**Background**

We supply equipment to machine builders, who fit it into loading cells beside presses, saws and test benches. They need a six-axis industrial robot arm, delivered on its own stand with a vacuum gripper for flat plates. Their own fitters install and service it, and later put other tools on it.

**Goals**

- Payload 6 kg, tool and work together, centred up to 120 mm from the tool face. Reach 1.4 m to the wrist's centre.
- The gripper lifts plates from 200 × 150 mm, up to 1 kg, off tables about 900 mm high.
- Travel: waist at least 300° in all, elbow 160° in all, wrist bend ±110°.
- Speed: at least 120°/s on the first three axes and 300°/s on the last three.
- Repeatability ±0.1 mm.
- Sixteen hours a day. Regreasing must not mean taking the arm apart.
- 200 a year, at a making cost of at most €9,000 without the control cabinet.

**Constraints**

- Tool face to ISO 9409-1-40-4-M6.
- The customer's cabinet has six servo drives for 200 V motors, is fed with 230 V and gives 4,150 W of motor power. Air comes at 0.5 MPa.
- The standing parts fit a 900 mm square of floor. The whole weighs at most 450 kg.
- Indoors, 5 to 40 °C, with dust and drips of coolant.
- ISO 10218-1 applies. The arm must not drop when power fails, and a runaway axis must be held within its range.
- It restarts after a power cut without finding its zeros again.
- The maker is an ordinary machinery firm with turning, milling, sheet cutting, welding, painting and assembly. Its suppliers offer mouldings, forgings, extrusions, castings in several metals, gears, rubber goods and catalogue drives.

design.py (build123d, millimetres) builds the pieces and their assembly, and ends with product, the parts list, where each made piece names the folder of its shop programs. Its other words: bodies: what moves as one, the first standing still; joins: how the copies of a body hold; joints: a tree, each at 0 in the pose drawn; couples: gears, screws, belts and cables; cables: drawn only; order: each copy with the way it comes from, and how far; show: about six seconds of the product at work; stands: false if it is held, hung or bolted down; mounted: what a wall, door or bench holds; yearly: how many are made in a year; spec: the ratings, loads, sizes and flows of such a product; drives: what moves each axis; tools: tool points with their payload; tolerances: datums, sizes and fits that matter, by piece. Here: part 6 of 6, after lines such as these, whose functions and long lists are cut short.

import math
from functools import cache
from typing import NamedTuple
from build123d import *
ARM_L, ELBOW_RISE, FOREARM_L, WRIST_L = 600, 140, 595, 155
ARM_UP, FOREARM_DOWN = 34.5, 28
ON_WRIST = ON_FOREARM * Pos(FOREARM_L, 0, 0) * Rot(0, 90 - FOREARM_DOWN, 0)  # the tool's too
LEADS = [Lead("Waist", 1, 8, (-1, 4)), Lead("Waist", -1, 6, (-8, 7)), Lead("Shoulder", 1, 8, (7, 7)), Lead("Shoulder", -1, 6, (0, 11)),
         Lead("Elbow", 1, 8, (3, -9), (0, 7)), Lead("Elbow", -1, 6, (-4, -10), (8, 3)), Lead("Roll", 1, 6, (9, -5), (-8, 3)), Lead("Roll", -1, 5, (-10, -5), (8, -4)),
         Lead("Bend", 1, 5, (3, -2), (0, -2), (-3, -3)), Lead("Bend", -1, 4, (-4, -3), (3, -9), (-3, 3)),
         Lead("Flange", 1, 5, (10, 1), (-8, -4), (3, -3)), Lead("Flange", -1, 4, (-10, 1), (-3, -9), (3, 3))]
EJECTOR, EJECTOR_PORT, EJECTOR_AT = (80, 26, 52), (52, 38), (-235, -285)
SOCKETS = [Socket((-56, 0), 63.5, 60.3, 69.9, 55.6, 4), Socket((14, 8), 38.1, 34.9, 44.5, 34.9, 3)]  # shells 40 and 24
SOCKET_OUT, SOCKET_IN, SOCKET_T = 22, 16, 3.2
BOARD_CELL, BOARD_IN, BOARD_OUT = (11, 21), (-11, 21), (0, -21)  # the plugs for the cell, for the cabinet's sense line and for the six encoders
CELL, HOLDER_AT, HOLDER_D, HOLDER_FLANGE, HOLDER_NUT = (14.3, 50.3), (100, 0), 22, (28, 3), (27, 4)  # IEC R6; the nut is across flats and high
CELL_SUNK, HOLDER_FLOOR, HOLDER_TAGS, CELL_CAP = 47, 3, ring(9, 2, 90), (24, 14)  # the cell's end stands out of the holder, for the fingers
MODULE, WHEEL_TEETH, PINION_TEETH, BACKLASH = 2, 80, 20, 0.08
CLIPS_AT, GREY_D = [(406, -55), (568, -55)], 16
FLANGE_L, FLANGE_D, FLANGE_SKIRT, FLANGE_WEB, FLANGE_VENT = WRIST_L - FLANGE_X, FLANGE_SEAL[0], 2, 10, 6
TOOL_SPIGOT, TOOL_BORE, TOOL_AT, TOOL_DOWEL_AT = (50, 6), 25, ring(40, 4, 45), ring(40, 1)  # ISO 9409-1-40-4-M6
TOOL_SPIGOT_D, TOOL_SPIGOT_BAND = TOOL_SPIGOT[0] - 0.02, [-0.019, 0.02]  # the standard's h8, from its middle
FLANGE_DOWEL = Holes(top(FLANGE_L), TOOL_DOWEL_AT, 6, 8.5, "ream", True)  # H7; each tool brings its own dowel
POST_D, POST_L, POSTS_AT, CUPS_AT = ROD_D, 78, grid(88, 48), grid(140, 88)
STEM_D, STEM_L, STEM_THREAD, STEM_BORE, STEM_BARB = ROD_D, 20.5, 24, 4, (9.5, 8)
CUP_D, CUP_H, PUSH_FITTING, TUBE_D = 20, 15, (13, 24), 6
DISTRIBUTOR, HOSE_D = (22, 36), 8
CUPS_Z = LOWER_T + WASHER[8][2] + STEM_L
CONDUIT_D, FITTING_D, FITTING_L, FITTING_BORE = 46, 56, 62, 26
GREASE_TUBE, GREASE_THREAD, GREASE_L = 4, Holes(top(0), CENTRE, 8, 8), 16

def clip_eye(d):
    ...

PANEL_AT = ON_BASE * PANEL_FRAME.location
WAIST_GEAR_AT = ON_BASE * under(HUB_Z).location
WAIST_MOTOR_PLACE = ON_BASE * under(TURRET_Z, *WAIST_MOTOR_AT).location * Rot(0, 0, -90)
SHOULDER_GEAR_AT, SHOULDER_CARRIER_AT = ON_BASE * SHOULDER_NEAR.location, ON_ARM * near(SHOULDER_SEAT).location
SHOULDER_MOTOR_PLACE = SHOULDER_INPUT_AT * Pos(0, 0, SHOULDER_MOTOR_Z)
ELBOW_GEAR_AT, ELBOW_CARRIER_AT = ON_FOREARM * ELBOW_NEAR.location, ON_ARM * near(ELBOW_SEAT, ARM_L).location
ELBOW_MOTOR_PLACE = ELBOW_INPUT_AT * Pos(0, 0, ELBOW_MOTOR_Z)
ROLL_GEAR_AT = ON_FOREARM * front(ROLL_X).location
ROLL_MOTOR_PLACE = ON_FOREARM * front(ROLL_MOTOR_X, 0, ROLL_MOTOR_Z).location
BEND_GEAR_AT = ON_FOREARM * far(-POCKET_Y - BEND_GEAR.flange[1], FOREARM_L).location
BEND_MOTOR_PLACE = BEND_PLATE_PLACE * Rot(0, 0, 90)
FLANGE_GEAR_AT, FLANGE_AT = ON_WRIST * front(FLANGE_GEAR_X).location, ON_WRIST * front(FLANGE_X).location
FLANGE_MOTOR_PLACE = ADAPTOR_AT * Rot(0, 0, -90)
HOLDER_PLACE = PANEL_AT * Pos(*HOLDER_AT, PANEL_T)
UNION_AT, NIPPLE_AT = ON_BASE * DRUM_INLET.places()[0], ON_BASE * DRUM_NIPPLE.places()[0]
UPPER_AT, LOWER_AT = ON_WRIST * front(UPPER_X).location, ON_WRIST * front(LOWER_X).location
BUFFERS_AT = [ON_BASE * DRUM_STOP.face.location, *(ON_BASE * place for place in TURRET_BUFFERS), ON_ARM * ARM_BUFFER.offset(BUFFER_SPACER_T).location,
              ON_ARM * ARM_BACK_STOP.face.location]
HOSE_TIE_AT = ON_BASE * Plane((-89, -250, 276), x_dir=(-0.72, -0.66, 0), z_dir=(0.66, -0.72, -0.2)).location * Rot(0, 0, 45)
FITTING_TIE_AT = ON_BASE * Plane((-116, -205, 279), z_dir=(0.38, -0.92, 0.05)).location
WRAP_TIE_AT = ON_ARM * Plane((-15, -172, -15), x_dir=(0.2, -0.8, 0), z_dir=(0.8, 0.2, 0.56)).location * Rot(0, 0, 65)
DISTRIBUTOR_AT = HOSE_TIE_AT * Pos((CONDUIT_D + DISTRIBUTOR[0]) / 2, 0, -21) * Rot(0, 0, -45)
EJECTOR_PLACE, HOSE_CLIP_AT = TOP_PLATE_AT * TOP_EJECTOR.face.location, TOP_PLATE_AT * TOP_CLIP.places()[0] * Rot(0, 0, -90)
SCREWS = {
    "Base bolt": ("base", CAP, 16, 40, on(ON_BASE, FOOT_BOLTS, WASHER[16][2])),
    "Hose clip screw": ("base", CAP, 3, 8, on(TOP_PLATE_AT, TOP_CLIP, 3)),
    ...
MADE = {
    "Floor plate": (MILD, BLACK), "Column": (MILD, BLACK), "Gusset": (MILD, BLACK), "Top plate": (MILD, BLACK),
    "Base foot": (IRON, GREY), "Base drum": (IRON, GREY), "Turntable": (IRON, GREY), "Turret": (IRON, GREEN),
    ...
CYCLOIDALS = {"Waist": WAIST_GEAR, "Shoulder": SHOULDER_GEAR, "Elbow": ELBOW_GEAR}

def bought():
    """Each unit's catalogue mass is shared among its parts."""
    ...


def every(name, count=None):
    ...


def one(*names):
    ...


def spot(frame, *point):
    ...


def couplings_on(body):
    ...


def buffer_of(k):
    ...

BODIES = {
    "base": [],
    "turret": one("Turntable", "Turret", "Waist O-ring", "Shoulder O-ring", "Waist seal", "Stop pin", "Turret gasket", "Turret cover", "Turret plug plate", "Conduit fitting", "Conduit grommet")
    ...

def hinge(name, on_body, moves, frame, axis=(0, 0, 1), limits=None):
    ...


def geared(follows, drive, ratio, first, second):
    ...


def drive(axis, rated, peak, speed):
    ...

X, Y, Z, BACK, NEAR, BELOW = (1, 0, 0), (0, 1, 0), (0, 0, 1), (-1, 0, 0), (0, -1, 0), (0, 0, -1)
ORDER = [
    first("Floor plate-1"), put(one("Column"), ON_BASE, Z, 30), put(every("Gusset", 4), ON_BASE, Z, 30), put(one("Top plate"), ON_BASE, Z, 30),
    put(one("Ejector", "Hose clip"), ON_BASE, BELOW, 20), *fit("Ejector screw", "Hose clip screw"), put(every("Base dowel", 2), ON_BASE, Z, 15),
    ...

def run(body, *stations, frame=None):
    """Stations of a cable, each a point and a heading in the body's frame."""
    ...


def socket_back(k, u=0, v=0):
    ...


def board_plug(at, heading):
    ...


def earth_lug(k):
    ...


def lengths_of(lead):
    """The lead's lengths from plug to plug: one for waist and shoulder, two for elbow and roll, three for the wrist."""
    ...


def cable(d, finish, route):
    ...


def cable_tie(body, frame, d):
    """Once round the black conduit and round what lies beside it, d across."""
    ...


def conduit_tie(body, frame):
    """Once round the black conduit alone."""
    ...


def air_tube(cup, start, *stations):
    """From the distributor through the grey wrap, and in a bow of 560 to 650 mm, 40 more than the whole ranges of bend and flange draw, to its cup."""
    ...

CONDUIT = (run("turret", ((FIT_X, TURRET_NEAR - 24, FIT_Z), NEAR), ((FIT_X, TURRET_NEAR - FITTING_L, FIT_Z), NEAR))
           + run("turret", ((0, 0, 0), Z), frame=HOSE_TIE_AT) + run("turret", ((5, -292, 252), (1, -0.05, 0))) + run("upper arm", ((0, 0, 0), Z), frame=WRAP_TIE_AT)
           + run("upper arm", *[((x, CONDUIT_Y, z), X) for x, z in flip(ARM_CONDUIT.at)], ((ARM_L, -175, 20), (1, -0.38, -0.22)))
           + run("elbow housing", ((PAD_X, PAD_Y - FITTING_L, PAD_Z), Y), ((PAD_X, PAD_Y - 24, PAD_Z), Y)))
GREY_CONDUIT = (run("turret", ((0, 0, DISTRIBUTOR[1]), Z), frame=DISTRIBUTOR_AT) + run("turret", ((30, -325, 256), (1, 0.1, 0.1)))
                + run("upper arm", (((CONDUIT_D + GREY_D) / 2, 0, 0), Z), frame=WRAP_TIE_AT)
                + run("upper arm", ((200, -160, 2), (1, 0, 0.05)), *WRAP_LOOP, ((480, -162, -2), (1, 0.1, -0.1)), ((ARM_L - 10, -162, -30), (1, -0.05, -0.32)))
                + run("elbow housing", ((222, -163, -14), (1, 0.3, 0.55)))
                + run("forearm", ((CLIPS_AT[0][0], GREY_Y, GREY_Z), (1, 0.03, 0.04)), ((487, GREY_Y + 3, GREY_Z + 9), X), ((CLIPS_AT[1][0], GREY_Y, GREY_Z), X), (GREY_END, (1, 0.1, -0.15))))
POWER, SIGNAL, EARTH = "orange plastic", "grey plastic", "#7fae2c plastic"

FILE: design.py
# Rails, all from the cabinet through the two sockets:
#   motor power, 3 x 200 V from six servo drives: waist 6 A (10 A peak, as its drive is set to 550 N m), shoulder 12 A (36), elbow 5 A (15), roll 1.6 A (5), bend and flange 0.9 A (2.7) each
#     in the power socket, waist and elbow have a 23 A contact for each phase and the shoulder two; the wrist's nine phases lie on 13 A contacts, and earth on the 46 A one
#   brakes, 24 V, 2.6 A in all, from six relay outputs; their pairs lie in the motors' power cables, on twelve 13 A contacts
#   thermal protectors, all six in one 24 V loop of the stop circuit, on two 13 A contacts
#   encoders, 5 V, 0.9 A in all, each with its serial pair to its drive; 3.4 V from the battery board joins each lead behind the encoder socket, and keeps the counts while the power is off
#   earth, from the power socket to a screw on the plate and one on the drum, and through each motor's power cable to the link that carries it; covers have a serrated washer.
#     The upper arm carries nothing electric: sheathed leads pass through it in their plastic conduit, doubly insulated
# Every lead goes in with its plugs on: the base's through passage and sleeve (bore 52), the arm's coupling first (25 across) through both fittings (bore 26),
# and the motors' plugs (27 across) through the glands' tapped holes (30.5). Grommets, glands and clips are split, and close round the leads afterwards.
# Inside the arm each lead is a bundle of loose, fine-stranded cores in a braid, so that it can twist; it is drawn round
# The stop buttons, in cabinet and pendant, take the drives' torque off and drop the brakes. Shop air goes to the ejector's other port; one valve makes the vacuum,
# and the other blows air into the line to let go. They and its switch hang on the cabinet's 24 V I/O;
# like the cabinet's two leads, these come with the cell, which also has the guard that keeps people from the joints.
CABLES = [
    *[cable(lead.d, "black rubber" if lead.axis in ("Shoulder", "Elbow") else POWER if lead.side > 0 else SIGNAL, route) for lead in LEADS for route in lengths_of(lead)],
    cable(3, EARTH, socket_back(0, -18, -4) + run("base", ((-74, -20, -34), NEAR), ((-74, -34, -18), (-0.2, 0, 1)), frame=PANEL_AT) + earth_lug(0)),
    cable(4, EARTH, socket_back(0, -4, -22) + run("base", ((-325, -25, 150), Y), ((-292, 36, 150), X), ((-268, -10, 146), (0, -1, -0.15))) + earth_lug(1)),  # 130 mm to spare
    cable(3, "red plastic", socket_back(1, 13, -7) + run("base", ((38, -10, -36), (1, -1, 0)), frame=PANEL_AT) + board_plug(BOARD_IN, BELOW)),
    cable(3, "red plastic", board_plug(BOARD_OUT, Z) + run("base", ((43, 17, -36), (-1, -0.25, 0)), frame=PANEL_AT) + run("base", ((SOCKETS[1].at[0] + 13, SOCKETS[1].at[1] + 5, -SOCKET_IN), Z), frame=PANEL_AT)),
    *[cable(1.5, finish, run("base", ((u, v, HOLDER_FLANGE[1] - CELL_SUNK - HOLDER_FLOOR - 6), BELOW), ((u - 14, v - 9, -66), (-1, -0.6, 0)), frame=HOLDER_PLACE)
            + board_plug((BOARD_CELL[0] + pin, BOARD_CELL[1]), BELOW)) for finish, (u, v), pin in zip(("red plastic", "black plastic"), HOLDER_TAGS, (-1.25, 1.25))],
    cable(GREASE_TUBE, "white plastic", run("base", ((0, 0, -GREASE_L), BELOW), frame=NIPPLE_AT) + run("base", ((-12, 90, 58), NEAR)) + run("base", ((0, 0, GREASE_L), BELOW), frame=UNION_AT)),
    cable(CONDUIT_D, "black plastic", CONDUIT),  # corrugated, at a pitch of 5; it is drawn smooth
    cable(GREY_D, "#8d949b plastic", GREY_CONDUIT),

    # From its clip the hose hangs in a loop behind the column, 1.6 m to the distributor, that the waist draws on
    cable(HOSE_D, "#8d949b plastic", run("base", ((-EJECTOR_PORT[0], 0, EJECTOR_PORT[1]), BACK), frame=EJECTOR_PLACE) + run("base", ((-326, -240, -42), (0, 1, 0.2)))
          + run("base", (clip_eye(HOSE_D), X), frame=HOSE_CLIP_AT)
          + run("base", ((-330, 40, -130), (0, 0.3, -1)), ((-342, 50, -400), BELOW), ((-352, -15, -480), NEAR), ((-360, -90, -380), (0, -0.25, 1)),
                ((-362, -200, -110), (0, -0.7, 0.7)), ((-354, -284, -8), (0.3, -0.25, 1)), ((-272, -268, 108), (0.7, 0.25, 0.75)))
          + run("turret", ((-175, -240, 222), (0.7, 0.25, 0.65))) + run("turret", ((0, 0, 0), Z), ((0, 0, 20), Z), frame=DISTRIBUTOR_AT)),
    air_tube(2, (3, 3), ((15, -114, 80), (0.3, -0.9, 0.4)), ((95, -249, 107), (1, -0.1, -0.3)), ((160, -125, 20), (0.2, 0.7, -0.3))),
    air_tube(1, (3, -3), ((1, -112, 92), (0.4, -0.9, 0.6)), ((62, -256, 149), (1, -0.2, -0.1)), ((159, -152, 82), (0.3, 0.9, -0.5))),
    air_tube(0, (-3, -3), ((28, -16, 125), (0.1, 0.7, 0.9)), ((41, 138, 206), (0.9, 0.9, -0.3)), ((147, 133, 125), (0.7, -0.9, -1))),
    air_tube(3, (-3, 3), ((56, -48, 109), (1, 0.6, 1)), ((99, 116, 174), (0.2, 0.7, -0.4)), ((144, 144, 21), (0.4, -0.8, -1)), ((165, 107, -13), (0.7, -1, -0.7))),
    conduit_tie("turret", FITTING_TIE_AT), cable_tie("turret", HOSE_TIE_AT, DISTRIBUTOR[0]), cable_tie("upper arm", WRAP_TIE_AT, GREY_D),
]

product = {
    "name": "Six-axis industrial robot arm, 6 kg, 1.4 m",
    "yearly": 200,
    "pieces": {name: {"folder": name.lower().replace(" ", "_"), "material": material, "finish": finish} for name, (material, finish) in MADE.items()} | bought(),
    "bodies": {body: copies + [copy for name, entry in SCREWS.items() if entry[0] == body for copy in every(name)] for body, copies in BODIES.items()},
    "joins": [
        ["Column-1", "Floor plate-1", "weld"], ["Top plate-1", "Column-1", "weld"],  # MAG fillet welds
        *[[gusset_copy, other, "weld"] for gusset_copy in every("Gusset", 4) for other in one("Column", "Floor plate")],
        *[[pin, host, "press"] for name, host in (("Foot dowel", "Base foot-1"), ("Turret dowel", "Turntable-1"), ("Nose dowel", "Elbow housing-1"),
                                                 ("Base dowel", "Top plate-1")) for pin in every(name, 2)],
        *[[*buffer_of(k + 1)[::-1], "overmould"] for k in range(len(BUFFERS_AT))],
        *[[pin, f"{axis} reducer carrier-1", "press"] for pin, axis in zip(every("Carrier dowel", 3), CYCLOIDALS)],
        *[[pin, host, "press"] for pin, host in zip(every("Output dowel", 2), one("Forearm", "Wrist body"))],
        *[[copy, host, "press"] for copy, host in zip(every("Lead grommet", 3), one("Elbow housing", "Roll sleeve", "Bend sleeve"))],
        *[[copy, host, "press"] for copy, host in zip(every("Conduit grommet", 2), every("Conduit fitting", 2))],
        *[[copy, plate, "snap"] for body, plate in (("turret", "Turret plug plate-1"), ("elbow housing", "Elbow plug plate-1")) for copy in couplings_on(body)],
        *[[copy, "Base foot-1", "glue"] for copy in every("Base gasket", 2)],  # the foam is self-adhesive
        *[[standoff, "Connector plate-1", "press"] for standoff in every("Standoff", 4)],
        *[[cup, stem_copy, "snap"] for cup, stem_copy in zip(every("Suction cup", 4), every("Cup stem", 4))],
        *[[*one(a, b), "press"] for a, b in (("Flange motor seal", "Flange motor stator"), ("Tool dowel", "Gripper mount"), ("Waist seal", "Turntable"), ("Flange seal", "Wrist cap"),
                                             ("Flange pin", "Tool flange"),
                                             ("Wrist bearing inner ring", "Stub axle"), ("Wheel bearing outer ring", "Waist wheel"),
                                             ("Roll sleeve", "Forearm"), ("Bend sleeve", "Wrist body"), ("Deck grommet", "Base drum"))],
    ],
    # The ranges are each axis's own; within them the controller keeps the tool clear of the turret, the base and the floor.
    # On this pedestal the shoulder's range ends at 140 degrees forward:
    # from 141 on, the arm would at most waist angles meet the top plate's corners or the connector box.
    "joints": [
        hinge("waist", "base", "turret", WAIST_GEAR_AT, BELOW, [-170, 170]),
        hinge("shoulder", "turret", "upper arm", SHOULDER_GEAR_AT, BELOW, [-87 - (90 - ARM_UP), 140 - (90 - ARM_UP)]),  # the back buffer is met nearly 3 degrees further on, and the forward one nearly 13
        hinge("elbow", "upper arm", "elbow housing", ELBOW_GEAR_AT, BELOW, [-13 - ARM_UP - FOREARM_DOWN, 170 - ARM_UP - FOREARM_DOWN]),
        hinge("roll", "elbow housing", "forearm", ROLL_GEAR_AT, Z, [-210, 210]),
        hinge("bend", "forearm", "wrist", BEND_GEAR_AT, Z, [-130 - (90 - FOREARM_DOWN), 130 - (90 - FOREARM_DOWN)]),
        hinge("flange", "wrist", "tool", FLANGE_GEAR_AT, Z, [-360, 360]),
        hinge("waist wheel", "turret", "waist wheel", WAIST_GEAR_AT, BELOW),
        hinge("waist rotor", "turret", "waist rotor", WAIST_MOTOR_PLACE, BELOW),
        hinge("shoulder rotor", "turret", "shoulder rotor", SHOULDER_MOTOR_PLACE, BELOW),
        hinge("elbow rotor", "elbow housing", "elbow rotor", ELBOW_MOTOR_PLACE, BELOW),
        hinge("roll input", "elbow housing", "roll input", ROLL_GEAR_AT),
        hinge("roll rotor", "elbow housing", "roll rotor", ROLL_MOTOR_PLACE),
        hinge("bend input", "forearm", "bend input", BEND_GEAR_AT),
        hinge("bend rotor", "forearm", "bend rotor", BEND_MOTOR_PLACE, BELOW),
        hinge("flange rotor", "wrist", "flange rotor", FLANGE_MOTOR_PLACE),
    ],
    "couples": [
        geared("waist wheel", "waist", -32.5, "Waist centre gear", "Waist reducer carrier"),
        {"follows": "waist rotor", "drive": "waist wheel", "ratio": -WHEEL_TEETH / PINION_TEETH, "between": one("Waist pinion", "Waist wheel")},
        geared("shoulder rotor", "shoulder", 121, "Shoulder input gear", "Shoulder reducer carrier"),
        geared("elbow rotor", "elbow", -137, "Elbow input gear", "Elbow reducer carrier"),
        geared("roll input", "roll", -80, "Roll wave generator", "Roll flexspline"),
        {"follows": "roll rotor", "drive": "roll input", "between": one("Roll motor pulley", "Roll pulley"), "belt": "Roll belt-1"},
        geared("bend input", "bend", -80, "Bend wave generator", "Bend flexspline"),
        {"follows": "bend rotor", "drive": "bend input", "between": ["Bend pulley-2", "Bend pulley-1"], "belt": "Bend belt-1"},
        geared("flange rotor", "flange", -50, "Flange wave generator", "Flange flexspline"),
    ],
    # Rated: the motor's torque x the ratio x 0.8 (cycloidal) or 0.65 to 0.75 (strain wave), or the reducer's rating if that is less.
    # Peak: the reducer's limit for starting and stopping, or three times the motor's share if that is less.
    # The waist's would be 950; its drive is set to 550, to spare the upper arm's window corners.
    "drives": [drive("Waist", 320, 550, 140), drive("Shoulder", 600, 1500, 160), drive("Elbow", 245, 610, 170),
               drive("Roll", 33, 74, 450), drive("Bend", 19, 43, 375), drive("Flange", 12, 34, 550)],
    # The arm carries 6 kg, tool and work together, with their centre up to 120 mm from the flange. This gripper's cups pull 80 N, and are rated for plates to 1 kg.
    "tools": [{"on": "Tool flange-1", "at": spot(ON_WRIST, WRIST_L, 0, 0), "payload_kg": 6}],
    # ISO 9409-1: the spigot's band is 50 h8, and the bore's and the dowel hole's H7
    "tolerances": {"Tool flange": {"features": [{"at": [0, -TOOL_SPIGOT_D / 2, FLANGE_L - TOOL_SPIGOT[1] / 2], "size": TOOL_SPIGOT_BAND},
                                                {"at": [0, -TOOL_BORE / 2, FLANGE_L - TOOL_SPIGOT[1] / 2], "size": "H7"},
                                                {"at": [*TOOL_DOWEL_AT[0], FLANGE_L - FLANGE_DOWEL.depth / 2], "size": "H7"}]}},
    "cables": CABLES,
    "order": ORDER,
    "show": [{"move": {"shoulder": 2, "elbow": 1, "bend": -3}, "seconds": 0.6},
             {"move": {"shoulder": -32, "elbow": 22, "bend": 10}, "seconds": 1},
             {"move": {"waist": 75, "shoulder": -45, "elbow": 15, "roll": 60, "bend": -30, "flange": 45}, "seconds": 1.4},
             {"move": {"waist": 100, "shoulder": -10, "elbow": 22, "roll": 0, "bend": -12, "flange": 90}, "seconds": 1.2},
             {"move": {"waist": -70, "shoulder": -50, "elbow": 30, "roll": -60, "bend": -70, "flange": -90}, "seconds": 1.8},
             {"move": {"waist": 0, "shoulder": 0, "elbow": 0, "roll": 0, "bend": 0, "flange": 0}, "seconds": 1.4}],
    "stands": False, "mounted": ["Floor plate-1"],
    "spec": {"grams": 343000, "volts": 230, "watts": 4150, "mates": [["Tool flange-1", "PCD 40"]],
             "loads": [{"on": "Tool flange-1", "newtons": 120}],  # the payload at twice its weight
             # The 0.8 bar lie under the room's pressure
             "flows": [{"of": "air", "bar": 0.8, "in": spot(LOWER_AT, u, v, CUPS_Z + CUP_H - 3), "out": spot(LOWER_AT, u, v, 3 - PUSH_FITTING[1]), "bore": STEM_BORE - 0.5}
                       for u, v in CUPS_AT]},
}
